Hello,

We sell radio-controlled toys and want a small ready-to-fly quadcopter with guards round its propellers, for children from eight up who fly in the living room and the garden. We expect to sell 50,000 a year. It is a cheap product, so cost matters at every step.

It may be at most 200 mm long, 200 mm wide and 55 mm tall, and weigh no more than 65 g. We need seven minutes of flight, and it must still climb when the battery is low. When the child lets go of the stick, it should hold its height by itself. Nose and tail must be easy to tell apart in the air, in a dim room too.

It will hit walls and land hard. A wall must meet the guard before a propeller. In our landing test its feet together take 32 N; nothing may crack or stay bent. A propeller blocked by a curtain or a finger must stop being driven.

The handset and charger come from our range. The handset works at 2.4 GHz and should reach 30 m. The charger takes one 3.7 V lithium polymer cell through a keyed two-pole plug of 2.0 mm pitch. A child changes the battery without tools. Motors wear out, so a parent must be able to replace one with a small screwdriver and no soldering.

It has to pass EN 71-1 and EN 62115.

Regards,
Product management, flying toys

The designer's answer:

**How big a rotor**

Mass, flight time and width pull on one another, so I start with the rotors. I plan for 55 g, which is 14 g of lift from each of four rotors in hover.

Cost points to a brushed coreless motor of 7 x 20 mm with the propeller straight on its 1 mm shaft. It runs at 48,000 rpm free on 3.7 V, so it gives 3.7 / 5,027 = 0.74 mN m per ampere. I estimate that a 57 mm propeller hovers at 19,800 rpm and 0.75 mN m. That takes about 1.1 A with friction, and puts 1.1² x 0.7 ohm = 0.85 W into the winding beside 1.55 W at the shaft.

Within 200 mm I could fit rotors of about 71 mm. At the same lift the torque grows with the diameter, to 0.93 mN m, and shaft power falls to 1.25 W. But the current rises to 1.35 A and the winding then takes 1.28 W. The sum goes from 2.40 to 2.53 W, so nothing is gained, and the shell gets heavier. A gear stage would recover the loss, at the price of four gear pairs and their bearings. I stay with 57 mm and direct drive.

The axes stand at 44 mm from both centre planes. Diagonal rotors turn alike, so speeding up one diagonal yaws the aircraft.

With the leads, board and lamps the whole toy draws about 12 W in hover. A 430 mAh cell holds 3.7 x 0.43 = 1.59 Wh, which lasts 7.9 minutes. Seven minutes uses 88% of it. The toy as drawn is heavier, at about 61 g, and needs all of it, which is a little more than the controller lets it use.

**A guard that doesn't lean on the motors**

Four separate rings could sit on the motor pods, but then every knock on a ring would twist its arm. I make one shell of deck, four rings and dome, and screw it to the centre. It doesn't touch the pods, so a wall pushes on the hub and not on a motor.

Each opening has a radius of 37.3 mm at the rim, which leaves 8.8 mm round the blade tips, and about 7 mm beside the dome. The ring's foot lies 42 mm from the axis, 13.5 mm beyond the tip.

A ring's top lies 1.8 mm below the blade tips, which keeps the rings light. Left at that, a thin object coming in over a ring, such as a child's finger, or a ceiling met at a slight tilt could reach the blades. So each outer arc carries a lip about 0.8 mm thick and 4.5 mm high, moulded with the shell. It ends 1.5 mm above the tips at rest, as they bend up in flight, and runs down into the deck at both ends. The four lips weigh about 1.5 g.

At this volume a mould pays. Thermoformed sheet would be cheaper to tool, but it can't carry the screw bosses and lamp seats. The shell is PP with a 0.9 mm wall: it bends where a harder plastic chips, and it is lighter than ABS. It is open below, with 4 degrees of draft in the openings, 5 on the rings' outsides and 1 on the lips, so two mould halves form it. The propellers are PP as well, in two hands.

For telling the ends apart, the front propellers are orange and the rear ones black, and two white 3 mm lamps look out of scoops in the nose.

**From the feet to the middle**

The 32 N test puts 8 N on each foot. Every foot has two balls in line with its arm, and I take the outer one as carrying everything. It lies 62.2 + 8.2 = 70.4 mm from the centre, and the hub grips the arm out to 26 mm. The moment there is 8 x 44.4 = 355 N mm.

A moulded ABS arm held to 20 MPa would need a bar 4.7 mm square. A pultruded carbon tube, 2.5 mm square with a 1.5 mm bore, has a section modulus of 2.4 mm³ and sees 148 MPa, which carbon carries easily. It is half as wide in the downwash, weighs 0.27 g, and its bore takes the motor's two 0.6 mm leads side by side. I buy it cut to 39 mm and cross-drilled.

The hub and the battery cradle meet at the tubes' middle and clamp them. A peg from each half stands in the tube's cross hole. On the hub a rib runs along each diagonal and carries one arm's moment across to the opposite arm. Near the centre this is 8 x 70.4 = 563 N mm. Counted as a plain bar 2.2 mm thick and 7.3 mm deep, without help from the plate, the rib sees 563 / 19.5 = 29 MPa. ABS yields at about 40. Hub and cradle are both moulded in ABS, the hub without slides and the cradle with one.

**Pods that open**

The motor goes into its pod from below, and the foot has to be below it too. So the pod is two PA6 cages. The upper one holds the motor's front and the arm; the lower one carries the foot, pushes onto the can and catches on two barbed tabs. Ribs in both bores grip the can, and slots let air past it. I estimate 35 to 65 K of rise in the winding in hover, still to be measured. A screw through the side of the upper cage ends in the tube's cross hole, short of the leads.

The propeller's bore is blind and bottoms on the shaft, which leaves 0.5 mm between its hub and the cage's lip.

**Battery, board and wires**

The cell is the heaviest bought piece at 11.5 g, so it lies under the hub with its middle within 1 mm of the centre. It slides in from the rear to a stop, and a spring tongue in the cradle's floor rises behind it. The tongue is 1 mm thick, 10 mm wide and about 26 mm long, so pressing it down 3 mm takes about 1 N. There is 0.8 mm above the cell for swelling.

The board stands on four posts under the dome. It carries controller, radio, gyro and barometer, the last under foam that keeps the rotors' gusts off it. The aerial is 30 mm of copper wire, a quarter wave at 2.4 GHz, pointing into the tail. Each motor has its own switch and current shunt. The controller holds a motor to 2 A and shuts all four off if one stays at that limit for 0.2 s.

The limit alone misses a propeller blocked below two thirds of hover throttle, which draws less than 2 A. So the controller also works out what a blocked motor would draw at each motor's throttle, and shuts all four off if one stays above two thirds of that for 0.2 s. Turning freely in hover a motor draws 1.2 A of about 3, or two fifths. Blocked and 65 K warm it still draws four fifths, as its winding then has a quarter more resistance. A start passes the mark only briefly.

The motor leads run unbroken through the arms, down a ramp in the hub, up through a vent and into plugs on the board. The battery leads are 24 AWG with the charger's plug. A jaw of the cradle clamps the board's side of them, so a pull doesn't reach the solder.

**Putting it together, and changing a motor**

The board is screwed to the hub. Each arm is built at the bench with motor, pod and plug. The four arms are laid into the hub from below, the cradle closes on them with nine screws, and the plugs go in. The shell follows with its lamps and four screws from below, then the propellers and the battery.

The spare part is a whole arm. The shell lifts off over the propellers, the plug comes out, and the cradle comes off. That is one screwdriver and no solder, but 13 screws.

**Against the brief**

- Size: met, about 177 x 172 x 48 mm, tail fins included.
- Mass: about 61 g against 65 g, with 2 g allowed for wires and chips. Motors, cell and tubes are 26 g of it. To be weighed.
- Seven minutes: narrowly missed on paper. At 61 g each rotor lifts 15.25 g, and hover takes 12 x (15.25 / 14)^1.5 = 13.6 W. That empties the cell in 7.0 minutes, with nothing in hand. But the controller lands the toy at 3.5 V, when I estimate that 3% is left, so it flies 7.0 x 0.97 = 6.8 minutes. The shell has to give up about 2 g: a wall of 0.8 mm in place of 0.9 saves 17.3 / 9 = 1.9 g and brings back seven minutes, third lamp included, with next to nothing in hand. Flight time and the thinner wall's knocks are then to be tested.
- Climb on a low battery: I estimate 18.5 g a rotor at 3.5 V, 74 g in all, which lifts even a 65 g aircraft. To be tested.
- Height hold and 30 m of radio: to be tested.
- Nose from tail: met by colour in good light. In a dim room the lamps show it from ahead, but they point 35 degrees up and the black shell hides them from a child below: missed there. The white lamps must shine out level at the nose's rim and a red one at the tail's, so that they show from above and below, for one more lamp with its wires and plug; both views are then to be tested. Still to be worked out are seats in the rims that two mould halves can form and that keep the lamps out of a wall's reach, and a way for the red lamp's wires past the aerial.
- Wall before propeller: met. An upright wall meets the ring's foot, and a tilted ceiling that rests on the dome and a lip passes more than 2 mm above the tips. A finger can still come in through the openings from above or below, or over the deck between two rings, where the lips end and the tips run 0.6 mm higher than the deck. So its touch with a turning blade is to be tested.
- Landing at 32 N: met on paper, 29 MPa in the hub, 148 MPa in the tubes and, where a foot's leg is 2 mm thick, 8 x 2.9 / 0.79 = 29 MPa. Moist PA6 yields at about 45. Even if the whole moment reached a tube's cross hole, it would see 355 / 1.25 = 284 MPa, and pultruded carbon bears over 1,000 along its fibres. To be confirmed in your test.
- Blocked propeller: met on paper. At hover throttle it would draw about 3 A, so it is cut after 0.2 s at the limit. At lower throttle it draws at least four fifths of a blocked motor's current, above the mark of two thirds, and is cut as soon. The mark is to be tested, with cold and warm motors.
- Charger plug: two keyed poles at 2.0 mm pitch, as you ask. Such plugs differ in shape and polarity, so I need your charger's drawing to settle the fit.
- Battery and motor change: met, the one with a 1 N press on the tongue, the other with one screwdriver.
- EN 71-1 and EN 62115: to be tested.
- Cost: not costed. The carbon tubes are the piece to watch. All pieces and moulds have to be priced before release.

Two weak spots remain. A flat drop of 1 m on a hard floor is about three times the landing load by my estimate, and would take the hub's ribs and the feet's legs past yield. To stay below it the ribs need more than 3 x 563 / 40 = 42 mm³ in place of 19.5, and the legs, which would see 3 x 29 = 87 MPa, must be 1.3 times as thick. Otherwise the feet have to give. Please tell me whether the toy must survive such a drop; until then this stays open. And only the key of the battery plug guards the board against reversed polarity. The board must get a transistor in its supply that blocks a reversed cell; it isn't in the model yet.

The model that follows still has the upturned lamps and none at the tail. That holds up its release, because the brief asks for nose and tail to be told apart in a dim room. So does the shell's 0.9 mm wall, which is too heavy for the seven minutes.

design.py (build123d, millimetres) builds the pieces and their assembly, and ends with product, the parts list, where each made piece names the folder of its shop programs. Its other words: bodies: what moves as one, the first standing still; joins: how the copies of a body hold; joints: a tree, each at 0 in the pose drawn; cables: drawn only; order: each copy with the way it comes from, and how far; show: about six seconds of the product at work; yearly: how many are made in a year; spec: the ratings, loads, sizes and flows of such a product; drives: what moves each axis; balances: it walks, flies, swims or balances. Part 1 of 2:

FILE: design.py
"""Toy quadcopter with a one-piece guard shell, 176 x 172. The nose is +x, the aircraft's left +y."""
import functools
import math

from build123d import *


# ---- Layout
ROTOR_XY = 44  # each rotor axis from the two centre planes
ROTOR_R = ROTOR_XY * math.sqrt(2)
BOOM_Z = 23.3
RIM_Z = 25.8  # lower edge of the shell and top of the hub; both are drawn with z = 0 here
# boom's heading, blade's heading, sense from above (1 anticlockwise): front left, front right, rear right, rear left
ARMS = [(45, 18, -1), (-45, 36, 1), (-135, 115, -1), (135, 78, 1)]
QUADRANTS = [(1, 1), (1, -1), (-1, -1), (-1, 1)]
LEAD_IN = 0.3
ON_BASE = (Align.CENTER, Align.CENTER, Align.MIN)
HANGING = (Align.CENTER, Align.CENTER, Align.MAX)

# ---- Shell
SHELL_WALL = 0.9
OPENING_R, OPENING_DRAFT, OPENING_EDGE = 37.3, 4, 0.5
RING_R, RING_H, RING_SHOULDER, RING_DRAFT = 42, 5, 2.6, 5
CREST_R, CREST_H, CREST_DRAFT, CREST_EDGE = 38.6, 9.5, 1, 0.25  # a lip on each ring's outer arc, higher than the propeller
CREST_END, CREST_RAMP = (-13, 7), 30  # a point (outboard of the rotor's axis, height) on the slope that ends it, and the slope
DECK_R = 88
DECK_VAULT = [(0, 8.4), (28, 8.3), (50, 8), (67, 7.2), (76, 6.4), (84.5, 5.3)]  # radius, height
DECK_SHOULDER = (86.9, 3)
BUMPER_LENGTH, BUMPER_R, BUMPER_STEP_Y, BUMPER_Y, BUMPER_H = 46, 106, 82.4, 86, 4.9
DOME = [(-66, 3), (-63, 7), (-56, 10.6), (-45, 14.9), (-33, 18.4), (-21, 20.8), (-7, 22.4), (7, 21.9), (19, 19.8),
        (27, 17.5), (33, 14.3), (38, 10.3), (41, 6.8), (42.5, 3)]  # x, radius about the x axis
TAIL_FLANK = [(-56, 8.7), (-30, 11.5), (-13.5, 22)]  # three points of each arc along which an opening trims the dome
NOSE_FLANK = [(40, 6.9), (27, 12.3), (14, 21.6)]
FLANK_DRAFT, FLANK_EDGE = 3, 1.6
CANOPY = [(-13, 7), (-10, 12.6), (2, 12.8), (4, 14), (11, 13.8), (17, 11.6), (27, 8), (33, 4.4)]  # left half of the sunk panel
TAIL_PANEL = [(-52, 5), (-44, 5.3), (-36, 6.7), (-29, 9), (-22, 12.4), (-16.5, 16.2), (-15, 15.6)]  # left half of the raised panel
PANEL_STEP = 0.4
FIN_PITCH, FIN_SPLAY = 14.5, 7
FIN = [(71, 5.3, 5, 0.7, 1), (74.5, 5.2, 6, 1.7, 2.3), (79, 4.8, 8, 2.1, 3), (82.8, 4.3, 15, 2.2, 3),
       (85.4, 3.2, 45, 2.1, 2.9), (86.5, 1.4, 75, 2.1, 2.7), (86.7, -1, 90, 2.2, 2.8)]  # radius, height, lean, half width, rise
LAMP_Y, LAMP_X, LAMP_Z, LAMP_TILT = 7, 71.2, 3.2, 35  # front face of the lamp's flange
LAMP_SEAT_D, LAMP_SEAT_L, LAMP_POCKET_D = 3.15, 1.5, 4  # for a T-1 (3 mm) lamp
CLIP_X, CLIP_Y, CLIP_Z, CLIP_L, CLIP_T = 69.7, 1.55, 1.2, 1.4, 0.7  # two fingers spring in behind each lamp's flange
LAMP_HOOD_D = 5.6
SCOOP_X, SCOOP_Z, SCOOP_FALL = 74, 6.9, 6.5  # its widest place, and the slope of its axis
SCOOP_R, SCOOP_BACK, SCOOP_FRONT = 3.4, 5.8, 13.5
PIPS = [(52.5, 0), (-65, 0), (1, 27.5), (1, -27.5), (0, 67), (0, -67)]
PIP_DISH_R, PIP_DEPTH, PIP_D = 3, 0.2, 0.8
SHELL_SCREW_X, SHELL_SCREW_Y = 5, 25
SHELL_BOSS_D = 3
WIRE_COMB_X, WIRE_COMB_Z, WIRE_COMB_SLOT = (47, 58), 4.4, 1.1  # lamp wires wedge in these

# ---- Boom: pultruded carbon fibre tube
BOOM_W, BOOM_BORE, BOOM_LENGTH = 2.5, 1.5, 39
BOOM_HOLE, BOOM_HOLE_AT = 1.3, 3.2  # a cross hole near each end, level for the pod's screw and upright for the hub's pegs
BOOM_END = 6  # from the motor's axis
BOOM_START = ROTOR_R - BOOM_END - BOOM_LENGTH

# ---- Motor: brushed coreless 7 x 20, front face on z = 0
MOTOR_D, MOTOR_L, MOTOR_Z = 7, 20, 29.2
MOTOR_AMPS = 2  # the controller's limit
SHAFT_D, SHAFT_OUT, SHAFT_IN = 1, 5, 18.3
CAN_WALL, NOSE_D, NOSE_H, TUBE_L = 0.35, 2.5, 0.5, 14
BUSH_D, BUSH_L = 1.8, 1.5
MAGNET_D, MAGNET_L = 5, 12.5
WINDING_D, WINDING_WALL, WINDING_TOP, WINDING_L = 6, 0.35, -2, 13.3
COMMUTATOR_D, COMMUTATOR_L = 1.8, 2.4
CAP_H, CAP_SUNK, CAP_FLOOR = 3.6, 0.4, 1.2
CRIMP_W, CRIMP_H, CRIMP_DEPTH = 0.6, 1, 0.25  # two dents in the can's rim hold the end cap

# ---- Pod: two cages on the motor's axis, x pointing outboard, z from the floor
CAGE_R, CAGE_BORE, ROOT_R = 4.6, 7.12, 0.4
GRIP_D, GRIP_R, GRIP_ANGLE, GRIP_L, GRIP_LEAD = 6.91, 0.4, 28, 5.8, 1.2  # four ribs in each cage grip the can, in a seat without draft
SPINE_W, SPINE_OUT = 4.3, 5.7
SLOT_H, SLOT_PITCH = 1.6, 2.9
UPPER_Z0, UPPER_Z1, UPPER_SLOT_Z = 19.8, 30, 22
LIP_D, LIP_Z, LIP_RECESS_D = 3.8, 29.8, 7
SOCKET_W, SOCKET_H, SOCKET_ROOT, SOCKET_END = 4.9, 4.8, 3.6, 12.6
SOCKET_BORE, SOCKET_GRIP, SOCKET_RIB_R, SOCKET_RIB_PITCH = 2.6, 2.42, 0.25, 1.5  # eight ribs crush on the boom and leave it no play
POD_BOSS_X, POD_BOSS_D, POD_BOSS_OUT, POD_BOSS_SEAT, POD_BOSS_RECESS = BOOM_END + BOOM_HOLE_AT, 3.5, 3.9, 3.35, 2.2
TAB_W, TAB_Z, TAB_PAD_H, TAB_PLAY = 4.6, 15.6, 1.2, 0.12
TAB_ROOT_Y, TAB_TIP_Y, TAB_RELIEF = 3.95, 4.1, 0.25  # the inner face leaves room to press the barb clear
BARB_H, BARB_Z, BARB_LAND, BARB_SLOPE = 0.5, 16.5, 0.2, 40
LOWER_Z0, LOWER_FLOOR, LOWER_SLOT_Z, LOWER_SPINE_Z = 7.1, 0.8, 9.9, 14.2
COLLAR_Z0, COLLAR_Z1, COLLAR_R, COLLAR_W, COLLAR_GAP = 16.95, 18.3, 6.1, 7.2, 3
LEDGE_X = 2.4  # the motor stands on it
LEAD_WAY_W, LEAD_WAY_OUT = 1.5, 5  # channel for the motor's leads
BALL_D, BALL_X, LEG_X, LEG_D0, LEG_D1 = 3, 8.2, 2.4, 2.7, 1.3

# ---- Propeller: origin under its hub
PROP_D, PROP_Z = 57, 30.3
PROP_HUB_D, PROP_HUB_H = 3.6, 4.9
PROP_BORE, PROP_GRIP = 1.08, 0.91  # three flats in the bore crush on the shaft in place of a tight round hole
PROP_BORE_DEPTH = MOTOR_Z + SHAFT_OUT - PROP_Z  # the shaft bottoms, which sets the gap over the cage
BLADE_Z, BLADE_EDGE, BLADE_THICK = 2.8, 0.4, 0.9  # the thinnest blade that the mould fills
BLADE = [(1, 2.6, 2.1), (4, 3.7, 2.45), (8, 5.3, 2.45), (12, 6.6, 2.1), (17, 7.2, 1.6), (22, 6.5, 1.15),
         (26, 5.2, 0.75), (29, 3.9, 0.5)]  # radius, chord in plan, rise of the leading edge: a pitch of 24

HUB_WALL, HUB_DRAFT = 1, 1
SEAM_Z = BOOM_Z - RIM_Z
CLAMP_GAP = 0.1  # the screws draw it shut on the booms
ARM_ROOT, ARM_END, ARM_W, ARM_H, CHANNEL_W = BOOM_START - HUB_WALL, 26, 10, 4.9, 4.8
PEG_D, PEG_H = 1.25, 0.42  # a peg of each half stands in the boom's cross hole
LEAD_RAMP_L = 2  # the motor's leads come down it out of the boom's bore
CHANNEL_RIBS = (BOOM_START + 1, ARM_END - 1)  # crush ribs like the pod's hold each arm while the cradle goes on
CLAMP_R, CLAMP_PITCH, CLAMP_BOSS_D, CLAMP_BOSS_Z, CLAMP_PILOT_Z = BOOM_START + BOOM_HOLE_AT, 6, 3.4, -8.6, -7.6
SPAR_T, SPAR_TOP, SPAR_END, SPAR_RAMP = 2.3, 4.8, 23.5, 3  # a rib from arm to arm
EAR_X, EAR_Y, HUB_FRONT, HUB_REAR = 7.6, 27.8, 20.1, -19.5
CUP_D, CUP_H = 5, 1.2  # pilots of the shell's bosses
POST_X, POST_Y, POST_D, POST_H, POST_PILOT = 5.4, 10.7, 3, 6.4, 4
VENT_Y, VENT_L, VENT_W = 15, 18, 5  # the arms' plugs and the battery socket pass through them
HORN_Y, HORN_W, HORN_L, HORN_RISE = 7.5, 4, 5.5, 1.6  # they lead the cell in under the plate
CELL_L, CELL_W, CELL_T, CELL_HEAD = 38.5, 20, 8.5, 3.5  # pouch cell 852035 with its protection board
CELL_SWELL, CELL_PLAY = 0.8, 0.5  # room over the cell and on each side of it
CELL_FRONT = HUB_FRONT - HUB_WALL - 0.2
BAY_W, BAY_FLOOR = CELL_W + 2 * CELL_PLAY, SEAM_Z - CELL_T - CELL_SWELL
CRADLE_TOP, CRADLE_BOTTOM = SEAM_Z - CLAMP_GAP, BAY_FLOOR - HUB_WALL
STOP_H, MOUTH_FLARE, MOUTH_L = 2.2, 0.5, 1.5
WING_X, WING_ROOT_Y, WING_Y, WING_Z, WING_TIP = 18.7, 12.8, 16.4, -10.4, 0.6
TONGUE_ROOT, TONGUE_W, TONGUE_SLIT = 5, 10, 1  # a spring tongue in the floor, which 1 N presses down
CATCH_X, CATCH_H, CATCH_CREST, CATCH_RAMP = CELL_FRONT - CELL_L - 0.2, 3, 1, 20  # it stands behind the cell either way up
FLOOR_VENT_X, FLOOR_VENT_L = 12, 8
SUPPLY_Y, SUPPLY_PITCH, SUPPLY_HOLE = 11.4, 2.6, 1.1  # where the supply leads leave the board
JAW_Y, JAW_L, JAW_W, JAW_GAP, JAW_PITCH = 20, 4, 8, 1, 4.8  # a jaw of the cradle clamps the supply leads under the plate

# ---- Electrics
BOARD_L, BOARD_W, BOARD_T, BOARD_CORNER, BOARD_HOLE = 28, 26, 0.8, 3.4, 1.4
BOARD_Z = RIM_Z + POST_H
BOARD_TOP = BOARD_Z + BOARD_T
HEADER_END, HEADER_W, HEADER_H, HEADER_PITCH, HEADER_PIN_Y = 1.5, 3.2, 4.2, 1.25, -0.45  # Molex PicoBlade 53047
HEADER_PIN_D, HEADER_HOLE, HEADER_WALL, HEADER_FLOOR, PLUG_PROUD = 0.4, 0.5, 0.45, 1, 1
PLUG_GRIP = 0.04
MOTOR_POLES, LAMP_POLES = 2, 4
HEADERS = [(sx * 10.6, sy * 7.6, -90 * sy, MOTOR_POLES) for sx, sy in QUADRANTS] + [(0, -10.2, 180, LAMP_POLES)]  # x, y, turn, poles: four motors, lamps
BAROMETER_AT, FOAM_W, FOAM_H, FOAM_CORNER = (10.8, 0), 5, 3, 1
AERIAL_AT = (-12.4, 0)
AERIAL_D, AERIAL_TAIL, AERIAL_RISE, AERIAL_BEND, AERIAL_REACH = 0.4, 1.5, 6, 2, 25  # a quarter wave at 2.4 GHz
POWER_AT = (-6, 18, 11)  # mouth of the battery socket, which hangs on its leads
POWER_PITCH, POWER_L, POWER_W, POWER_H, POWER_WALL, POWER_DEPTH, POWER_PLUG_L = 2, 9, 6.6, 4.4, 0.6, 4.5, 8.5  # 2.0 pitch battery connector
MOTOR_WIRE, LAMP_WIRE, SUPPLY_WIRE = 0.6, 0.6, 1.3  # over the insulation: 28 AWG FEP, 32 AWG PVC and 24 AWG silicone
WIRE_BEND, WIRE_LEAN = 1.85, 17
MOTOR_CAP_Z = MOTOR_Z - MOTOR_L + CAP_SUNK
LAMP_D, LAMP_FLANGE_D, LAMP_FLANGE_H, LAMP_H, LAMP_LEAD, LAMP_LEAD_D = 3, 3.8, 1, 4.3, 2, 0.6
LAMP_PITCH, SLEEVE_D, SLEEVE_L = 2, 1, 3.5  # the legs are pinched together, soldered to their wires and sleeved
# thread-forming screws: diameter, length, head diameter, head height, pitch
POD_SCREW, BOARD_SCREW, FRAME_SCREW = (1.2, 2.5, 1.8, 0.5, 0.4), (1.2, 4, 2.3, 0.9, 0.4), (1.4, 6, 2.6, 1, 0.45)
PILOT_12, PILOT_14, CLEAR_14 = 1, 1.1, 1.6


def deck_height(x, y):
    """Top of the vaulted deck over a point of the plan."""
    r = math.hypot(x, y)
    (r0, z0), (r1, z1) = next(pair for pair in zip(DECK_VAULT, DECK_VAULT[1:]) if r <= pair[1][0])
    return z0 + (z1 - z0) * (r - r0) / (r1 - r0)


def drafted_bore(radius, draft, centre, low=-30, high=30):
    """A cone that has this radius at z = 0 and opens upward."""
    slope = math.tan(math.radians(draft))
    away = math.degrees(math.atan2(centre[1], centre[0]))
    cone = Solid.make_cone(radius + low * slope, radius + high * slope, high - low)
    return cone.moved(Location((*centre, low), (0, 0, away)))


def saucer(inset):
    """The vaulted deck, a disc with a rounded shoulder. Inset, here and below, is the depth under the outer skin."""
    vault = [(r - inset * r / DECK_R / 3, z - inset) for r, z in DECK_VAULT]
    with BuildPart(mode=Mode.PRIVATE) as deck:
        with BuildSketch(Plane.XZ):
            with BuildLine():
                Spline(vault, tangents=[(1, 0), (1, -0.15)])
                ThreePointArc(vault[-1], (DECK_SHOULDER[0] - 0.9 * inset, DECK_SHOULDER[1] - 0.45 * inset), (DECK_R - inset, 0))
                Polyline((DECK_R - inset, 0), (0, 0), vault[0])
            make_face()
        revolve(axis=Axis.Z)
    return deck.part.rotate(Axis.Z, 45)


def guard_disc(inset):
    """A guard ring before its opening is cut."""
    high, radius = RING_H - inset, RING_R - inset
    with BuildPart(mode=Mode.PRIVATE) as disc:
        Cone(radius, radius - high * math.tan(math.radians(RING_DRAFT)), high, align=ON_BASE)
        fillet(disc.edges().filter_by(GeomType.CIRCLE).sort_by(Axis.Z)[-1], RING_SHOULDER - inset)
    return disc.part


def ring_crest():
    """The lip on a ring's outer arc, x pointing outboard. Its ends run down into the deck."""
    foot, ramp = RING_H / 2, math.radians(CREST_RAMP)
    lean = (CREST_H - foot) * math.tan(math.radians(CREST_DRAFT))
    with BuildPart(mode=Mode.PRIVATE) as crest:
        with BuildSketch(Plane.XZ) as section:
            Polygon((CREST_R, foot), (CREST_R + SHELL_WALL, foot), (CREST_R + SHELL_WALL - lean, CREST_H), (CREST_R + lean, CREST_H), align=None)
            fillet(section.vertices().group_by(Axis.Y)[-1], CREST_EDGE)
        revolve(axis=Axis.Z)
        split(bisect_by=Plane((CREST_END[0], 0, CREST_END[1]), (0, 1, 0), (math.sin(ramp), 0, -math.cos(ramp))))
    return crest.part


def bumper_recess(inset):
    """What is taken off the left shoulder between its two ribs."""
    shift = BUMPER_R - BUMPER_Y
    step, foot, high = BUMPER_STEP_Y + shift - inset, BUMPER_R - inset, BUMPER_H - inset
    with BuildPart(mode=Mode.PRIVATE) as recess:
        with BuildSketch(Plane.XZ):
            with BuildLine():
                RadiusArc((step, high), (foot, 0), 1.15 * high + inset)
                Polyline((foot, 0), (foot, -1), (foot + 6, -1), (foot + 6, 10), (step - 0.5, 10), (step, high))
            make_face()
        revolve(axis=Axis.Z, revolution_arc=180)
        with Locations((0, BUMPER_R, 0)):
            Wedge(BUMPER_LENGTH + 2 * inset - 1, 30, 30, -1, 0, BUMPER_LENGTH + 2 * inset, 30, rotation=(90, 0, 0), mode=Mode.INTERSECT)
    return recess.part.moved(Location((0, -shift, 0)))


@functools.cache
def spindle(inset):
    """The dome's body of revolution."""
    with BuildPart(mode=Mode.PRIVATE) as body:
        with BuildSketch(Plane((0, 0, 0), (1, 0, 0), (0, 1, 0))):
            with BuildLine():
                line = Edge.make_spline([Vector(*p) for p in DOME])
                spots = [line.param_at_point(p) for p in DOME]
                ridge = [line @ u + (line % u).cross(Vector(0, 0, 1)) * inset for u in spots]
                Spline(ridge)
                Polyline(ridge[-1], (ridge[-1].X, 0), (ridge[0].X, 0), ridge[0])
            make_face()
        revolve(axis=Axis.X)
    return body.part


def panel_prism(half, grow):
    with BuildPart(mode=Mode.PRIVATE) as prism:
        with BuildSketch(Plane.XY.offset(RING_H)):
            Polygon(*[(x, -y) for x, y in half], *half[::-1], align=None)
            if grow:
                offset(amount=grow, kind=Kind.INTERSECTION)
        extrude(amount=25)
    return prism.part


def dome(inset):
    """The spindle, trimmed by the four openings, with its sunk canopy and raised tail panel."""
    flanks = [Edge.make_three_point_arc(*[(x, side * y) for x, y in arc]) for arc in (TAIL_FLANK, NOSE_FLANK) for side in (1, -1)]
    with BuildPart(mode=Mode.PRIVATE) as body:
        add(spindle(inset))
        add([drafted_bore(arc.radius + inset, FLANK_DRAFT, tuple(arc.arc_center)[:2]) for arc in flanks], mode=Mode.SUBTRACT)
        fillet([edge for face in body.faces().filter_by(GeomType.CONE) for edge in face.edges()], FLANK_EDGE - inset)
        split(bisect_by=Plane.XY)
        add(panel_prism(CANOPY, inset) - spindle(inset + PANEL_STEP), mode=Mode.SUBTRACT)
        if not inset:
            add(panel_prism(TAIL_PANEL, 0) & spindle(-PANEL_STEP))
    return body.part


def fin(inset, side):
    """A tail fin, which runs over the shoulder to the rim."""
    with BuildPart(mode=Mode.PRIVATE) as ridge:
        for r, z, lean, half, rise in FIN[bool(inset):]:
            out = Vector(-math.sin(math.radians(lean)), 0, math.cos(math.radians(lean)))
            with BuildSketch(Plane((-r, 0, z), (0, 1, 0), Vector(0, 1, 0).cross(out))):
                with BuildLine():
                    arch = EllipticalCenterArc((0, 0), half - inset, rise - inset, start_angle=0, arc_size=180)
                    Line(arch @ 1, arch @ 0)
                make_face()
        loft()
        split(bisect_by=Plane.XY)
    around = math.degrees(math.asin(FIN_PITCH / DECK_R))
    return ridge.part.rotate(Axis.Z, -side * around).rotate(Axis((-DECK_R * math.cos(math.radians(around)), side * FIN_PITCH, 0), (0, 0, 1)), side * (around - FIN_SPLAY))


def scoop(inset, side):
    """The teardrop hollow in front of a lamp."""
    with BuildPart(mode=Mode.PRIVATE) as hollow:
        with BuildSketch(Plane.XZ):
            with BuildLine():
                front = EllipticalCenterArc((0, 0), SCOOP_FRONT + inset, SCOOP_R + inset, start_angle=0, arc_size=90)
                back = EllipticalCenterArc((0, 0), SCOOP_BACK + inset, SCOOP_R + inset, start_angle=90, arc_size=90)
                Line(back @ 1, front @ 0)
            make_face()
        revolve(axis=Axis.X)
    return hollow.part.moved(Location((SCOOP_X, side * LAMP_Y, SCOOP_Z), (0, SCOOP_FALL, 0)))


def lamp_place(side):
    """Front face of a lamp's flange in the shell, z along the beam."""
    return Location((LAMP_X, side * LAMP_Y, LAMP_Z), (0, 90 - LAMP_TILT, 0))


LAMP_SHUT_X = LAMP_X + LAMP_SEAT_L / 2 * math.cos(math.radians(LAMP_TILT))


def lamp_window(side):
    """A lamp's seat, relieved below behind its middle and above ahead of it, so that the mould's two halves form it."""
    shut_z = LAMP_Z + LAMP_SEAT_L / 2 * math.sin(math.radians(LAMP_TILT))
    with BuildPart(mode=Mode.PRIVATE) as window:
        with Locations(lamp_place(side)):
            Cylinder(LAMP_SEAT_D / 2, LAMP_H + 1, align=ON_BASE)
        with Locations((LAMP_SHUT_X, side * LAMP_Y, shut_z)):
            Box(1, LAMP_SEAT_D - 0.06, 2, align=(Align.MAX, Align.CENTER, Align.MAX))
            Box(1, LAMP_SEAT_D - 0.06, 2, align=(Align.MIN, Align.CENTER, Align.MIN))
    return window.part


def guard_body(inset):
    """Deck, rings and dome as one solid."""
    with BuildPart(mode=Mode.PRIVATE) as body:
        add(saucer(inset))
        recess = bumper_recess(inset)
        add([recess, recess.rotate(Axis.Z, 180)], mode=Mode.SUBTRACT)
        add([guard_disc(inset).moved(Location((sx * ROTOR_XY, sy * ROTOR_XY, 0), (0, 0, heading + 180)))
             for (sx, sy), (heading, _, _) in zip(QUADRANTS, ARMS)])
        add([drafted_bore(OPENING_R + inset, OPENING_DRAFT, (sx * ROTOR_XY, sy * ROTOR_XY)) for sx, sy in QUADRANTS], mode=Mode.SUBTRACT)
        if not inset:
            walls = body.faces().filter_by(GeomType.CONE).sort_by(SortBy.AREA)[-4:]
            fillet([edge for wall in walls for edge in wall.edges() if edge.bounding_box().min.Z > RING_H / 2], OPENING_EDGE)
        add(dome(inset))
        for side in (1, 0, -1):
            add(fin(inset, side))
        add([scoop(inset, side) for side in (1, -1)], mode=Mode.SUBTRACT)
    return body.part


def pips():
    """Where the small dished pips lie."""
    return [(x, y, deck_height(x, y)) for x, y in PIPS]


@functools.cache
def shell_skin():
    """The outside of the shell, solid."""
    with BuildPart() as skin:
        add(guard_body(0))
        add([pod * ring_crest() for pod in PODS])
        with Locations(*[lamp_place(side) * Location((0, 0, LAMP_SEAT_L)) for side in (1, -1)]):
            Cylinder(LAMP_HOOD_D / 2, LAMP_SEAT_L + 1, align=HANGING)
        with Locations(*[Location((x, y, z + PIP_DISH_R - PIP_DEPTH), (0, 90, 0)) for x, y, z in pips()]):
            Sphere(PIP_DISH_R, mode=Mode.SUBTRACT)
        with Locations(*pips()):
            Cylinder(PIP_D / 2, 2 * PIP_DEPTH, align=HANGING)
    return skin.part


@functools.cache
def shell_room():
    """The hollow under the shell, round its bosses, lamp seats and wire combs."""
    with BuildPart() as room:
        add(guard_body(SHELL_WALL))
        # screw bosses
        with Locations(*[(sx * SHELL_SCREW_X, sy * SHELL_SCREW_Y) for sx, sy in QUADRANTS]):
            Cone(SHELL_BOSS_D / 2, SHELL_BOSS_D / 2 + 0.1, 8, align=ON_BASE, mode=Mode.SUBTRACT)
            Cylinder(PILOT_14 / 2, 7, align=ON_BASE)
            Cone(PILOT_14 / 2 + LEAD_IN, PILOT_14 / 2, LEAD_IN, align=ON_BASE)
        # lamp seats, each ahead of a pocket for the lamp's flange
        with Locations(*[lamp_place(side) for side in (1, -1)]):
            Cylinder(LAMP_POCKET_D / 2 + 0.4, 3.5, align=ON_BASE, mode=Mode.SUBTRACT)
            Cylinder(LAMP_POCKET_D / 2, 2.5, align=HANGING)
        for side in (1, -1):
            with BuildSketch(Plane((CLIP_X, side * LAMP_Y, CLIP_Z))):
                Polygon((0, CLIP_Y), (0, CLIP_Y + CLIP_T), (-CLIP_L, CLIP_Y + CLIP_T + 0.3), (-CLIP_L, CLIP_Y + 0.4), (-0.3, CLIP_Y), align=None)
                mirror(about=Plane.XZ)
            extrude(amount=6, taper=-0.6, mode=Mode.SUBTRACT)
        # wire combs under the nose spine
        with Locations(*[(x, side * (WIRE_COMB_SLOT + SHELL_WALL) / 2, WIRE_COMB_Z) for x in WIRE_COMB_X for side in (1, -1)]):
            Box(2, SHELL_WALL, 4, align=ON_BASE, mode=Mode.SUBTRACT)
    return room.part


def make_shell():
    with BuildPart() as shell:
        add(shell_skin())
        add(shell_room(), mode=Mode.SUBTRACT)
        add([lamp_window(side) for side in (1, -1)], mode=Mode.SUBTRACT)
    return shell.part


DRAFT = math.tan(math.radians(HUB_DRAFT))
BAY_HALF = BAY_W / 2 + (CRADLE_TOP - BAY_FLOOR) * DRAFT  # at the cradle's top
CATCH_TAIL = CATCH_X - CATCH_CREST - CATCH_H / math.tan(math.radians(CATCH_RAMP))
DIAGONALS = [Location((0, 0, 0), (0, 0, heading)) for heading, _, _ in ARMS]
CLAMP_SCREWS = [(diagonal * Location((CLAMP_R, side * CLAMP_PITCH / 2))).position for diagonal in DIAGONALS for side in (1, -1)] + [Vector(0, JAW_Y)]


def boom_channels(way):
    """Half the room for each boom, above the seam (1) or below it (-1), with a lead-in, round its peg and crush ribs."""
    half, depth = SOCKET_BORE / 2, BOOM_W / 2
    flank = [(half, depth), (half + 0.02, LEAD_IN + CLAMP_GAP), (half + LEAD_IN, 0)]
    with BuildPart(mode=Mode.PRIVATE) as channel:
        with BuildSketch(Plane.YZ.offset(BOOM_START)):
            Polygon(*flank, *[(-y, z) for y, z in flank[::-1]], align=None)
        extrude(amount=ARM_END - BOOM_START)
        with Locations((CLAMP_R, 0, depth)):
            Cone(PEG_D / 2 - 0.05, PEG_D / 2, PEG_H, align=HANGING, mode=Mode.SUBTRACT)
        with Locations(*[(r, side * (SOCKET_GRIP / 2 + SOCKET_RIB_R), 2 * LEAD_IN) for r in CHANNEL_RIBS for side in (1, -1)]):
            Cylinder(SOCKET_RIB_R, depth, align=ON_BASE, mode=Mode.SUBTRACT)
            Cone(SOCKET_RIB_R / 3, SOCKET_RIB_R, LEAD_IN, align=HANGING, mode=Mode.SUBTRACT)
    return [diagonal * Location((0, 0, SEAM_Z), (90 - 90 * way, 0, 0)) * channel.part for diagonal in DIAGONALS]


def hub_lead_ways():
    """A ramp in the end wall of each channel, which leaves the boom's whole bore open and leads the wires down under the plate."""
    with BuildPart(mode=Mode.PRIVATE) as ramp:
        with BuildSketch(Plane.XZ):
            Polygon((BOOM_START - LEAD_RAMP_L, SEAM_Z), (BOOM_START, SEAM_Z), (BOOM_START, SEAM_Z + BOOM_BORE / 2), align=None)
        extrude(amount=LEAD_WAY_W / 2, both=True)
    return [diagonal * ramp.part for diagonal in DIAGONALS]


def hub_spars():
    """A rib along each diagonal, which carries one boom's moment across to the opposite one, with the plate as its flange."""
    foot = SEAM_Z + HUB_WALL
    with BuildPart(mode=Mode.PRIVATE) as spar:
        with BuildSketch(Plane.XY.offset(foot)):
            Rectangle(2 * SPAR_END, SPAR_T)
        extrude(amount=SPAR_TOP - foot, taper=HUB_DRAFT)
        chamfer(spar.edges().filter_by(Axis.Y).group_by(Axis.Z)[-1], SPAR_RAMP)
    return [spar.part.rotate(Axis.Z, heading) for heading in (45, -45)]


def hub_horns():
    """Two lips that rise from the plate's rear edge. A fingertip passes between them."""
    with BuildPart(mode=Mode.PRIVATE) as horns:
        with BuildSketch(Plane.XZ.offset(HORN_Y)):
            tip = (HUB_REAR - HORN_L, SEAM_Z + HORN_RISE)
            Polygon((HUB_REAR, SEAM_Z), (HUB_REAR, SEAM_Z + HUB_WALL), (tip[0], tip[1] + HUB_WALL), tip, align=None)
        extrude(amount=HORN_W / 2, both=True)
        mirror(about=Plane.XZ)
    return horns.part


@functools.cache
def make_hub():
    """The plate, whose flat underside is the roof of the battery bay."""
    inner, outer = (Vector(ARM_END, side * ARM_W / 2).rotate(Axis.Z, 45) for side in (-1, 1))
    left = [(HUB_FRONT, inner.Y - inner.X + HUB_FRONT), (inner.X, inner.Y), (outer.X, outer.Y), (EAR_X, EAR_Y),
            (-EAR_X, EAR_Y), (-outer.X, outer.Y), (-inner.X, inner.Y), (HUB_REAR, inner.Y - inner.X - HUB_REAR)]
    plate = Plane.XY.offset(SEAM_Z + HUB_WALL)
    with BuildPart() as hub:
        with BuildSketch(Plane.XY.offset(SEAM_Z)):
            Polygon(*left, *[(x, -y) for x, y in left[::-1]], align=None)
            with GridLocations(1, 2 * VENT_Y, 1, 2):
                RectangleRounded(VENT_L, VENT_W, 1.5, mode=Mode.SUBTRACT)
        extrude(amount=HUB_WALL)
        # roofs over the booms, with their end flanges and the pads under the screws
        with BuildSketch(plate):
            with PolarLocations(ARM_END, 4, 45):
                Rectangle(ARM_END - ARM_ROOT, CHANNEL_W, align=(Align.MAX, Align.CENTER))
                Rectangle(HUB_WALL, ARM_W, align=(Align.MAX, Align.CENTER))
            with Locations(*CLAMP_SCREWS):
                Circle(CLAMP_BOSS_D / 2)
        extrude(amount=-SEAM_Z - HUB_WALL)
        with Locations(*CLAMP_SCREWS):
            Hole(CLEAR_14 / 2, -SEAM_Z)
        add([*hub_spars(), hub_horns()])
        add([*boom_channels(1), *hub_lead_ways()], mode=Mode.SUBTRACT)
        # posts for the board
        with GridLocations(2 * POST_X, 2 * POST_Y, 2, 2):
            with Locations((0, 0, POST_H)):
                Cone(POST_D / 2 + 0.08, POST_D / 2, POST_H - SEAM_Z - HUB_WALL, align=HANGING)
                Hole(PILOT_12 / 2, POST_PILOT)
                Cone(PILOT_12 / 2, PILOT_12 / 2 + 0.2, 0.2, align=HANGING, mode=Mode.SUBTRACT)
        # cups and screw holes for the shell
        with GridLocations(2 * SHELL_SCREW_X, 2 * SHELL_SCREW_Y, 2, 2):
            with Locations((0, 0, CUP_H)):
                Cone(CUP_D / 2, CUP_D / 2 - 0.05, CUP_H - SEAM_Z - HUB_WALL, align=HANGING)
            Cone(SHELL_BOSS_D / 2 + 0.08, SHELL_BOSS_D / 2 + LEAD_IN, CUP_H, align=ON_BASE, mode=Mode.SUBTRACT)
            Hole(CLEAR_14 / 2, -SEAM_Z)
    return hub.part


def tray(x0, x1, half, z0):
    """A block that has this plan at the cradle's top and narrows down to z0 by the draft."""
    with BuildPart(mode=Mode.PRIVATE) as block:
        with BuildSketch(Plane(((x0 + x1) / 2, 0, CRADLE_TOP))):
            Rectangle(x1 - x0, 2 * half)
        extrude(amount=z0 - CRADLE_TOP, taper=HUB_DRAFT)
    return block.part


def battery_bay():
    """The room for the cell: open above and to the rear, with a flared mouth, and at the front open over the stop."""
    behind, stop = CATCH_TAIL - 2, HUB_FRONT - HUB_WALL
    with BuildPart(mode=Mode.PRIVATE) as bay:
        add([tray(behind, stop, BAY_HALF, BAY_FLOOR), tray(stop - 1, HUB_FRONT, BAY_HALF, BAY_FLOOR + STOP_H)])
        for x, flare in ((HUB_REAR + MOUTH_L, 0), (HUB_REAR - MOUTH_L, 2 * MOUTH_FLARE)):
            flank = [(BAY_HALF + flare, CRADLE_TOP), (BAY_W / 2 + flare, BAY_FLOOR - flare)]
            with BuildSketch(Plane.YZ.offset(x)):
                Polygon(*flank, *[(-y, z) for y, z in flank[::-1]], align=None)
        loft(ruled=True)
    return bay.part


def cradle_wings():
    """A thin wing on each side of the cradle's front, under the arm."""
    with BuildPart(mode=Mode.PRIVATE) as wings:
        with BuildSketch(Plane.YZ.offset(WING_X)):
            root = BAY_HALF + HUB_WALL / 2
            Polygon((root, CRADLE_TOP), (root, CRADLE_BOTTOM + WING_TIP), (WING_Y, WING_Z - WING_TIP), (WING_Y, WING_Z),
                    (WING_ROOT_Y, -ARM_H), (WING_ROOT_Y, CRADLE_TOP), align=None)
            mirror(about=Plane.YZ)
        extrude(amount=HUB_FRONT - WING_X)
        add(tray(WING_X, HUB_FRONT, WING_Y + 1, CRADLE_BOTTOM), mode=Mode.INTERSECT)
    return wings.part


def cradle_lead_ways():
    """Notches through which the motors' leads turn out of the booms toward the hub's vents."""
    with BuildPart(mode=Mode.PRIVATE) as ways:
        with Locations(DIAGONALS[0] * Location((BOOM_START, -BOOM_BORE / 2, SEAM_Z - BOOM_BORE / 2))):
            Box(2 * WIRE_BEND, 3 * WIRE_BEND, BOOM_BORE / 2, align=(Align.MAX, Align.MIN, Align.MIN))
        mirror(about=Plane.XZ)
        mirror(about=Plane.YZ)
    return ways.part


def cradle_tongue():
    """The tongue's free end: a square catch, a rounded crest, and a ramp that is also the tab to release it by."""
    crest, top = CATCH_X - CATCH_CREST, BAY_FLOOR + CATCH_H
    with BuildPart(mode=Mode.PRIVATE) as catch:
        with BuildSketch(Plane.XZ) as side:
            Polygon((HUB_REAR + MOUTH_L, CRADLE_BOTTOM), (HUB_REAR + MOUTH_L, BAY_FLOOR), (CATCH_X, BAY_FLOOR), (CATCH_X - 0.03, top), (crest, top),
                    (CATCH_TAIL, BAY_FLOOR), (CATCH_TAIL, CRADLE_BOTTOM), align=None)
            fillet(side.vertices().group_by(Axis.Y)[-1], ROOT_R)
        extrude(amount=TONGUE_W / 2, both=True)
    return catch.part


def catch_hollow():
    """Cored out from below, to keep the wall even."""
    slope = math.tan(math.radians(CATCH_RAMP))
    front, top = CATCH_X - HUB_WALL, BAY_FLOOR + CATCH_H - HUB_WALL - 0.1
    with BuildPart(mode=Mode.PRIVATE) as hollow:
        with BuildSketch(Plane.XZ):
            Polygon((front, CRADLE_BOTTOM), (front - 0.05, top), (front - (top - CRADLE_BOTTOM) / slope, CRADLE_BOTTOM), align=None)
        extrude(amount=TONGUE_W / 2 - HUB_WALL, both=True)
    return hollow.part


@functools.cache
def make_cradle():
    """An open tray for the cell, with four arms that clamp the booms against the hub."""
    top = Plane.XY.offset(CRADLE_TOP)
    with BuildPart() as cradle:
        add([tray(HUB_REAR, HUB_FRONT, BAY_HALF + HUB_WALL, CRADLE_BOTTOM), cradle_wings()])
        # arms
        with BuildSketch(top):
            with PolarLocations(ARM_END, 4, 45):
                Rectangle(ARM_END - ARM_ROOT, CHANNEL_W, align=(Align.MAX, Align.CENTER))
                Rectangle(ARM_END - CLAMP_R, ARM_W, align=(Align.MAX, Align.CENTER))
        extrude(amount=-ARM_H - CRADLE_TOP)
        # jaw for the supply leads
        with Locations((0, JAW_Y + JAW_L / 2, SEAM_Z - JAW_GAP)):
            Box(JAW_W, JAW_L, HUB_WALL + 0.2, align=(Align.CENTER, Align.MAX, Align.MAX))
            Box(CLAMP_BOSS_D - 1, JAW_Y + JAW_L / 2 - BAY_HALF, 2 * HUB_WALL, align=(Align.CENTER, Align.MAX, Align.MAX))
        # screw bosses
        with Locations(top):
            with Locations(*CLAMP_SCREWS):
                Cone(CLAMP_BOSS_D / 2 - 0.1, CLAMP_BOSS_D / 2, CRADLE_TOP - CLAMP_BOSS_Z, align=HANGING)
                Cone(PILOT_14 / 2 - 0.04, PILOT_14 / 2 + 0.02, CRADLE_TOP - CLAMP_PILOT_Z, align=HANGING, mode=Mode.SUBTRACT)
                Cone(PILOT_14 / 2, PILOT_14 / 2 + LEAD_IN, LEAD_IN, align=HANGING, mode=Mode.SUBTRACT)
        add([battery_bay(), cradle_lead_ways(), *boom_channels(-1)], mode=Mode.SUBTRACT)
        # two slits free the tongue from the rails that the cell slides on
        with BuildSketch(Plane.XY.offset(CRADLE_BOTTOM)):
            with Locations(*[(HUB_REAR, side * (TONGUE_W + TONGUE_SLIT) / 2) for side in (1, -1)]):
                SlotOverall(2 * (TONGUE_ROOT - HUB_REAR), TONGUE_SLIT)
            with Locations((FLOOR_VENT_X, 0)):
                RectangleRounded(FLOOR_VENT_L, TONGUE_W, 2)
        extrude(amount=HUB_WALL, mode=Mode.SUBTRACT)
        add(cradle_tongue())
        add(catch_hollow(), mode=Mode.SUBTRACT)
    return cradle.part


def make_boom():
    with BuildPart() as boom:
        with BuildSketch(Plane.YZ):
            RectangleRounded(BOOM_W, BOOM_W, 0.2)
            Circle(BOOM_BORE / 2, mode=Mode.SUBTRACT)
        extrude(amount=BOOM_LENGTH)
        with Locations((BOOM_HOLE_AT, 0), Location((BOOM_LENGTH - BOOM_HOLE_AT, 0, 0), (90, 0, 0))):
            Hole(BOOM_HOLE / 2, BOOM_W)
    return boom.part


def cage_slots(first_z, count):
    """Cooling slots on both flanks, from spine to spine."""
    with BuildPart(mode=Mode.PRIVATE) as slots:
        with BuildSketch(Plane.XZ.offset(SPINE_W / 2)):
            with Locations(*[(0, first_z + k * SLOT_PITCH) for k in range(count)]):
                Rectangle(2 * CAGE_R, SLOT_H - 0.1)
        extrude(amount=3, taper=-2)
        mirror(about=Plane.XZ)
    return slots.part


POD_MOUTH = Plane((-SOCKET_END, 0, BOOM_Z), (0, 0, 1), (-1, 0, 0))


def grip_ribs(seat):
    """Four ribs behind the spines, standing on this plane, each with a lead-in."""
    with BuildPart(mode=Mode.PRIVATE) as ribs:
        with Locations(seat):
            with Locations(*[Vector(GRIP_D / 2 + GRIP_R, 0).rotate(Axis.Z, spine + side * GRIP_ANGLE) for spine in (0, 180) for side in (1, -1)]):
                Cylinder(GRIP_R, GRIP_L, align=ON_BASE)
                with Locations((0, 0, GRIP_L)):
                    Cone(GRIP_R, GRIP_R / 4, GRIP_LEAD, align=ON_BASE)
    return ribs.part


def upper_cage_bore():
    """Room for the motor and its leads, open downward, and for the tabs to spring into."""
    with BuildPart(mode=Mode.PRIVATE) as room:
        with BuildSketch(Plane.XZ):
            mouth = CAGE_BORE / 2 + LEAD_IN
            Polygon((0, TAB_Z - 1), (mouth, TAB_Z - 1), (mouth, UPPER_Z0), (CAGE_BORE / 2 + 0.03, UPPER_Z0 + 2 * LEAD_IN),
                    (CAGE_BORE / 2, MOTOR_Z - GRIP_L - 0.2), (CAGE_BORE / 2, MOTOR_Z), (LIP_D / 2, MOTOR_Z), (LIP_D / 2, LIP_Z), (0, LIP_Z), align=None)
        revolve(axis=Axis.Z)
        add(grip_ribs(Plane((0, 0, MOTOR_Z), (1, 0, 0), (0, 0, -1))), mode=Mode.SUBTRACT)
        with Locations((0, 0, TAB_Z - 1)):
            Box(LEAD_WAY_OUT, LEAD_WAY_W, BOOM_Z + BOOM_BORE / 2 - TAB_Z + 1, align=(Align.MAX, Align.CENTER, Align.MIN))
        with BuildSketch(Plane.YZ):
            flank = [(TAB_ROOT_Y, UPPER_Z0), (TAB_TIP_Y, TAB_Z + TAB_RELIEF), (TAB_TIP_Y + TAB_RELIEF, TAB_Z), (TAB_TIP_Y + TAB_RELIEF, TAB_Z - 1)]
            Polygon(*flank, *[(-y, z) for y, z in flank[::-1]], align=None)
        extrude(amount=TAB_W / 2, both=True)
    return room.part


def upper_cage_socket():
    """Room for the boom, with its lead-in and crush ribs, and the window through which the leads enter it."""
    depth, lead = SOCKET_END - BOOM_END, 3 * LEAD_IN
    ribs = [Vector(SOCKET_GRIP / 2 + SOCKET_RIB_R, side * SOCKET_RIB_PITCH / 2).rotate(Axis.Z, turn) for turn in (0, 90, 180, 270) for side in (1, -1)]
    with BuildPart(mode=Mode.PRIVATE) as room:
        with BuildSketch(POD_MOUTH):
            Rectangle(SOCKET_BORE, SOCKET_BORE)
        extrude(amount=-depth)
        with BuildSketch(POD_MOUTH.offset(-LEAD_IN)):
            Rectangle(SOCKET_BORE, SOCKET_BORE)
        extrude(amount=LEAD_IN, taper=-30)
        with Locations(POD_MOUTH.offset(-lead)):
            with Locations(*ribs):
                Cylinder(SOCKET_RIB_R, depth - lead, align=HANGING, mode=Mode.SUBTRACT)
                Cone(SOCKET_RIB_R, SOCKET_RIB_R / 2, lead - LEAD_IN, align=ON_BASE, mode=Mode.SUBTRACT)
        with BuildSketch(POD_MOUTH):
            Rectangle(BOOM_BORE, LEAD_WAY_W)
        extrude(amount=LEAD_WAY_OUT - SOCKET_END)
    return room.part

@functools.cache
def make_upper_cage():
    with BuildPart() as cage:
        with Locations((0, 0, UPPER_Z0)):
            Cylinder(CAGE_R, UPPER_Z1 - UPPER_Z0, align=ON_BASE)
        # spines
        with BuildSketch(Plane.XZ):
            with Locations((0, (UPPER_Z0 + UPPER_Z1) / 2)):
                RectangleRounded(2 * SPINE_OUT, UPPER_Z1 - UPPER_Z0, 0.4)
        extrude(amount=SPINE_W / 2, both=True)
        add(cage_slots(UPPER_SLOT_Z, 3), mode=Mode.SUBTRACT)
        with Locations((0, 0, LIP_Z)):
            Cylinder(LIP_RECESS_D / 2, UPPER_Z1 - LIP_Z, align=ON_BASE, mode=Mode.SUBTRACT)
        # boom socket, whose cheeks stand proud of the spine
        with BuildSketch(POD_MOUTH):
            Rectangle(SOCKET_H, SPINE_W)
        extrude(amount=SPINE_OUT - SOCKET_END - 0.5)
        root = cage.edges().filter_by(Axis.Y).filter_by_position(Axis.X, -SPINE_OUT - 0.01, -SPINE_OUT + 0.01)
        fillet(root.filter_by_position(Axis.Z, BOOM_Z - SOCKET_H / 2 - 0.01, BOOM_Z + SOCKET_H / 2 + 0.01), ROOT_R)
        with BuildSketch(POD_MOUTH):
            Rectangle(SOCKET_H, SOCKET_W)
        extrude(amount=SOCKET_ROOT - SOCKET_END)
        # boss of the screw that pins the boom: its head seats with its tip in the cross hole, short of the bore
        boss = Plane((-POD_BOSS_X, 0, BOOM_Z), (1, 0, 0), (0, -1, 0))
        with BuildSketch(boss):
            Circle(POD_BOSS_D / 2)
        extrude(amount=POD_BOSS_OUT)
        with Locations(boss.offset(POD_BOSS_OUT).location):
            CounterBoreHole(PILOT_12 / 2, POD_BOSS_RECESS / 2, POD_BOSS_OUT - POD_BOSS_SEAT, POD_BOSS_OUT)
        # two flat tabs with barbs, which catch under the lower cage's collars
        with BuildSketch(Plane.YZ):
            barb, back, pad = CAGE_R + BARB_H, BARB_Z + BARB_H * math.tan(math.radians(BARB_SLOPE)), UPPER_Z0 + TAB_PAD_H
            Polygon((MOTOR_D / 2, TAB_Z), (CAGE_R, TAB_Z), (barb, BARB_Z - BARB_LAND), (barb, BARB_Z), (CAGE_R, back),
                    (CAGE_R, pad), (MOTOR_D / 2, pad), align=None)
            mirror(about=Plane.YZ)
        extrude(amount=TAB_W / 2, both=True)
        add([upper_cage_bore(), upper_cage_socket()], mode=Mode.SUBTRACT)
    return cage.part


def lower_cage_bore():
    """Room for the motor, its leads and the upper cage's tabs, open upward."""
    floor, window, top = LOWER_Z0 + LOWER_FLOOR, TAB_Z - 0.4, COLLAR_Z1 + 1
    with BuildPart(mode=Mode.PRIVATE) as room:
        with Locations((0, 0, floor)):
            Cylinder(CAGE_BORE / 2, GRIP_L + 0.2, align=ON_BASE)
            with Locations((0, 0, GRIP_L + 0.2)):
                Cone(CAGE_BORE / 2, CAGE_BORE / 2 + 0.06, top - floor - GRIP_L - 0.2, align=ON_BASE)
            with Locations((LEDGE_X, 0)):
                Box(2, MOTOR_D, MOTOR_Z - MOTOR_L - floor, align=(Align.MIN, Align.CENTER, Align.MIN), mode=Mode.SUBTRACT)
        add(grip_ribs(Plane.XY.offset(floor)), mode=Mode.SUBTRACT)
        # channel for the leads, which opens upward
        with BuildSketch(Plane.YZ):
            flank = [(LEAD_WAY_W / 2, floor), (LEAD_WAY_W / 2 + 0.15, LOWER_SPINE_Z - 1), (COLLAR_GAP / 2 - 0.1, window)]
            Polygon(*flank, *[(-y, z) for y, z in flank[::-1]], align=None)
        extrude(amount=-LEAD_WAY_OUT)
        with BuildSketch(Plane.XY.offset(window)):
            Rectangle(TAB_W + 3 * TAB_PLAY, 2 * (CAGE_R + TAB_PLAY))
            Rectangle(2 * SPINE_OUT + 1, COLLAR_GAP)  # parts the collars, so that they spring
        extrude(amount=top - window)
    return room.part


@functools.cache
def make_lower_cage():
    with BuildPart() as cage:
        with Locations((0, 0, LOWER_Z0)):
            Cylinder(CAGE_R, COLLAR_Z1 - LOWER_Z0, align=ON_BASE)
        # collars
        with BuildSketch(Plane.XY.offset(COLLAR_Z0)) as collars:
            Circle(COLLAR_R)
            Rectangle(COLLAR_W, 3 * COLLAR_R, mode=Mode.INTERSECT)
            fillet(collars.vertices(), 0.6)
        extrude(amount=COLLAR_Z1 - COLLAR_Z0)
        # spines
        with BuildSketch(Plane.XZ):
            with Locations((0, (LOWER_Z0 + LOWER_SPINE_Z) / 2)):
                RectangleRounded(2 * SPINE_OUT, LOWER_SPINE_Z - LOWER_Z0, 0.4)
        extrude(amount=SPINE_W / 2, both=True)
        add(cage_slots(LOWER_SLOT_Z, 2), mode=Mode.SUBTRACT)
        # forked foot
        for side in (1, -1):
            hip, toe = Vector(side * LEG_X, 0, LOWER_Z0 + LOWER_FLOOR), Vector(side * BALL_X, 0, BALL_D / 2)
            with Locations(Plane(hip, (0, 1, 0), toe - hip).location):
                Cone(LEG_D0 / 2, LEG_D1 / 2, (toe - hip).length, align=ON_BASE)
            with Locations(Plane(toe, (0, 1, 0), toe - hip).location):
                Sphere(BALL_D / 2)
        add(lower_cage_bore(), mode=Mode.SUBTRACT)
    return cage.part


def propeller(sense):
    """Two flat-bottomed blades on a hub; sense 1 lifts when it turns anticlockwise from above."""
    with BuildPart() as prop:
        for radius, chord, rise in BLADE:
            with BuildSketch(Plane((radius, 0, BLADE_Z), (0, 1, 0), (1, 0, 0))):
                lead, trail = Vector(sense * chord, rise) / 2, Vector(-sense * chord, -rise) / 2
                edge = Vector(0, BLADE_EDGE / 2)
                crown = Vector(0, (BLADE_THICK - BLADE_EDGE) * math.hypot(1, rise / chord)) + edge
                with BuildLine():
                    Polyline(lead + edge, lead - edge, trail - edge, trail + edge)
                    Spline(trail + edge, crown, lead + edge)
                make_face()
        blade = loft()
        add(blade.rotate(Axis.Z, 180))
        Cylinder(PROP_D / 2, 4 * PROP_HUB_H, rotation=(0, 0, 90), mode=Mode.INTERSECT)
        with BuildSketch(Plane.YZ):
            r = PROP_HUB_D / 2
            Polygon((0, 0), (r - 0.05, 0), (r, BLADE_Z), (r - 0.03, PROP_HUB_H - LEAD_IN), (r - LEAD_IN, PROP_HUB_H),
                    (1.1, PROP_HUB_H), (0.9, PROP_HUB_H - 0.2), (0.7, PROP_HUB_H), (0, PROP_HUB_H), align=None)
        revolve(axis=Axis.Z)
        with BuildSketch():
            Circle(PROP_BORE / 2)
            RegularPolygon(PROP_GRIP / 2, 3, major_radius=False, mode=Mode.INTERSECT)
        extrude(amount=PROP_BORE_DEPTH, mode=Mode.SUBTRACT)
        Cone(PROP_BORE / 2 + 0.2, PROP_GRIP / 2 - 0.05, LEAD_IN, align=ON_BASE, mode=Mode.SUBTRACT)
    return prop.part


def make_propeller_cw():
    return propeller(-1)


def make_propeller_ccw():
    return propeller(1)


def board_holes():
    return [(sx * POST_X, sy * POST_Y) for sx, sy in QUADRANTS]


def header_place(k):
    x, y, turn, _ = HEADERS[k]
    return Location((x, y, BOARD_TOP), (0, 0, turn))


def pole_x(pin, poles):
    """Where a pin, counted from 1, lies along its header."""
    return (pin - (poles + 1) / 2) * HEADER_PITCH


def make_board():
    with BuildPart() as board:
        with BuildSketch() as outline:
            Rectangle(BOARD_L, BOARD_W)
            chamfer(outline.vertices(), BOARD_CORNER)
            with Locations(*board_holes()):
                Circle(BOARD_HOLE / 2, mode=Mode.SUBTRACT)
            for x, y, turn, poles in HEADERS:
                with Locations(Location((x, y), turn) * Location((0, HEADER_PIN_Y))):
                    with GridLocations(HEADER_PITCH, 1, poles, 1):
                        Circle(HEADER_HOLE / 2, mode=Mode.SUBTRACT)
            with Locations(*[(side * SUPPLY_PITCH / 2, SUPPLY_Y) for side in (1, -1)]):
                Circle(SUPPLY_HOLE / 2, mode=Mode.SUBTRACT)
            with Locations(AERIAL_AT):
                Circle(HEADER_HOLE / 2, mode=Mode.SUBTRACT)
        extrude(amount=BOARD_T)
    return board.part


def make_barometer_foam():
    """Drawn as cut; it is squeezed over the barometer and stuck to the board round it."""
    with BuildPart() as foam:
        with BuildSketch():
            RectangleRounded(FOAM_W, FOAM_W, FOAM_CORNER)
        extrude(amount=FOAM_H)
    return foam.part


def make_aerial():
    """Stands in its hole in the board, whose top is z = 0, and points into the tail."""
    with BuildPart() as aerial:
        with BuildLine(Plane.XZ):
            FilletPolyline((0, -AERIAL_TAIL), (0, AERIAL_RISE), (-AERIAL_REACH, AERIAL_RISE), radius=AERIAL_BEND)
        with BuildSketch(Plane.XY.offset(-AERIAL_TAIL)):
            Circle(AERIAL_D / 2)
        sweep()
    return aerial.part


# ---- Bought parts


def sleeve(outer, inner, z0, z1):
    with BuildPart() as ring:
        with BuildSketch(Plane.XY.offset(z0)):
            Circle(outer / 2)
            Circle(inner / 2, mode=Mode.SUBTRACT)
        extrude(amount=z1 - z0)
    return ring.part


def make_motor_can():
    """Drawn can with the central tube that carries the magnet and both bushes."""
    with BuildPart() as can:
        Cylinder(MOTOR_D / 2, MOTOR_L, align=HANGING)
        fillet(can.edges().group_by(Axis.Z)[-1], 0.4)
        with Locations((0, 0, -CAN_WALL)):
            Cylinder(MOTOR_D / 2 - CAN_WALL, MOTOR_L, align=HANGING, mode=Mode.SUBTRACT)
        with Locations((0, 0, NOSE_H)):
            Cylinder(NOSE_D / 2, TUBE_L + NOSE_H, align=HANGING)
            Hole(BUSH_D / 2, MOTOR_L)
        with Locations(*[(0, side * MOTOR_D / 2, -MOTOR_L) for side in (1, -1)]):
            Box(CRIMP_W, 2 * CRIMP_DEPTH, CRIMP_H, align=ON_BASE, mode=Mode.SUBTRACT)
    return can.part


def make_motor_magnet():
    return sleeve(MAGNET_D, NOSE_D, -TUBE_L, MAGNET_L - TUBE_L)


def make_motor_bush():
    return sleeve(BUSH_D, SHAFT_D + 0.04, 0, BUSH_L)


def make_motor_shaft():
    with BuildPart() as shaft:
        with Locations((0, 0, SHAFT_OUT)):
            Cylinder(SHAFT_D / 2, SHAFT_OUT + SHAFT_IN, align=HANGING)
        chamfer(shaft.edges().group_by(Axis.Z)[-1], 0.1)
    return shaft.part


def make_motor_winding():
    """Self-supporting copper cup on its disc and commutator."""
    with BuildPart() as winding:
        with Locations((0, 0, WINDING_TOP)):
            Cylinder(WINDING_D / 2, WINDING_L, align=HANGING)
            Cylinder(COMMUTATOR_D / 2, WINDING_L + COMMUTATOR_L, align=HANGING)
            CounterBoreHole(SHAFT_D / 2, WINDING_D / 2 - WINDING_WALL, WINDING_L - 1, MOTOR_L)
    return winding.part


def make_motor_end_cap():
    """Plastic cap with the two brushes that bear on the commutator."""
    base = CAP_SUNK - MOTOR_L
    with BuildPart() as cap:
        with Locations((0, 0, base)):
            Cylinder(MOTOR_D / 2 - CAN_WALL, CAP_H, align=ON_BASE)
        with Locations((0, 0, base + CAP_FLOOR)):
            Cylinder(MAGNET_D / 2, CAP_H, align=ON_BASE, mode=Mode.SUBTRACT)
        with PolarLocations(COMMUTATOR_D / 2 + 0.02, 2):
            with Locations((0, -0.8, base + CAP_H - 1)):
                Box(0.15, 3.3, 0.6, align=(Align.MIN, Align.MIN, Align.CENTER))
    return cap.part


def screw(d, length, head_d, head_h, _pitch):
    """Pan head, cross recess, blunt end; the head bears on z = 0."""
    with BuildPart() as part:
        Cylinder(head_d / 2, head_h, align=ON_BASE)
        fillet(part.edges().sort_by(Axis.Z)[-1], head_h / 2)
        Cylinder(d / 2, length, align=HANGING)
        chamfer(part.edges().sort_by(Axis.Z)[0], 0.15)
        with BuildSketch(Plane.XY.offset(head_h)):
            Rectangle(head_d / 2, 0.3)
            Rectangle(0.3, head_d / 2)
        extrude(amount=-0.7 * head_h, mode=Mode.SUBTRACT)
    return part.part


def make_lamp():
    """T-1 (3 mm) LED, bought with its wires on; the flange's front is z = 0."""
    with BuildPart() as lamp:
        Cylinder(LAMP_D / 2, LAMP_H - LAMP_D / 2, align=ON_BASE)
        with Locations((0, 0, LAMP_H - LAMP_D / 2)):
            Sphere(LAMP_D / 2)
        Cylinder(LAMP_FLANGE_D / 2, LAMP_FLANGE_H, align=HANGING)
        with GridLocations(1, LAMP_PITCH, 1, 2):
            Cylinder(LAMP_LEAD_D / 2, LAMP_FLANGE_H + LAMP_LEAD, align=HANGING)
    return lamp.part


def make_lamp_sleeve():
    """Heat-shrink over one leg and its soldered wire."""
    return sleeve(SLEEVE_D, LAMP_LEAD_D, -LAMP_FLANGE_H - SLEEVE_L, -LAMP_FLANGE_H)


def header_length(poles):
    return (poles - 1) * HEADER_PITCH + 2 * HEADER_END


def plug_section(poles, tight=0.0):
    """The outline of a PicoBlade plug, with its key."""
    with BuildSketch(mode=Mode.PRIVATE) as section:
        Rectangle(header_length(poles) - 2 * HEADER_WALL + tight, HEADER_W - 2 * HEADER_WALL + tight)
        with Locations((0, (HEADER_W - HEADER_WALL) / 2)):
            Rectangle(1.2, HEADER_WALL)
    return section.sketch


def make_header(poles):
    with BuildPart() as header:
        Box(header_length(poles), HEADER_W, HEADER_H, align=ON_BASE)
        with BuildSketch(Plane.XY.offset(HEADER_FLOOR)):
            add(plug_section(poles))
        extrude(amount=HEADER_H, mode=Mode.SUBTRACT)
        with Locations((0, HEADER_PIN_Y)):
            with GridLocations(HEADER_PITCH, 1, poles, 1):
                Cylinder(HEADER_PIN_D / 2, BOARD_T + 1, align=HANGING)
    return header.part


def make_plug(poles):
    with BuildPart() as plug:
        with BuildSketch(Plane.XY.offset(HEADER_FLOOR)):
            add(plug_section(poles, PLUG_GRIP))
        extrude(amount=HEADER_H - HEADER_FLOOR)
        with Locations((0, 0, HEADER_H)):
            Box(header_length(poles), HEADER_W - 2 * HEADER_WALL, PLUG_PROUD, align=ON_BASE)
        with Locations((0, 0, HEADER_H + PLUG_PROUD)):
            with GridLocations(HEADER_PITCH, 1, poles, 1):
                Hole(0.4, 1)
    return plug.part


def make_battery():
    """The pouch lies on z = 0 with its front at x = 0; the protection board is taped on at the rear."""
    with BuildPart() as battery:
        Box(CELL_L - CELL_HEAD, CELL_W, CELL_T, align=(Align.MAX, Align.CENTER, Align.MIN))
        fillet(battery.edges().filter_by(Axis.X), 1.6)
        with BuildSketch(Plane.YZ.offset(CELL_HEAD - CELL_L)):
            RectangleRounded(CELL_W - 1.5, CELL_T - 1.5, 1, align=(Align.CENTER, Align.MIN))
        extrude(amount=-CELL_HEAD)
    return battery.part


def power_section(tight=0.0):
    """The outline of the battery plug; two cut corners key it."""
    with BuildSketch(mode=Mode.PRIVATE) as section:
        Rectangle(POWER_W - 2 * POWER_WALL + tight, POWER_H - 2 * POWER_WALL + tight)
        chamfer(section.vertices().group_by(Axis.Y)[-1], 0.7)
    return section.sketch


def make_power_socket():
    with BuildPart() as socket:
        with BuildSketch(Plane.YZ):
            RectangleRounded(POWER_W, POWER_H, 0.5)
        extrude(amount=POWER_L)
        with BuildSketch(Plane.YZ):
            add(power_section())
        extrude(amount=POWER_DEPTH, mode=Mode.SUBTRACT)
        with BuildSketch(Plane.YZ.offset(POWER_L)):
            with GridLocations(POWER_PITCH, 1, 2, 1):
                Rectangle(1.5, 1.6)
        extrude(amount=-1, mode=Mode.SUBTRACT)
    return socket.part
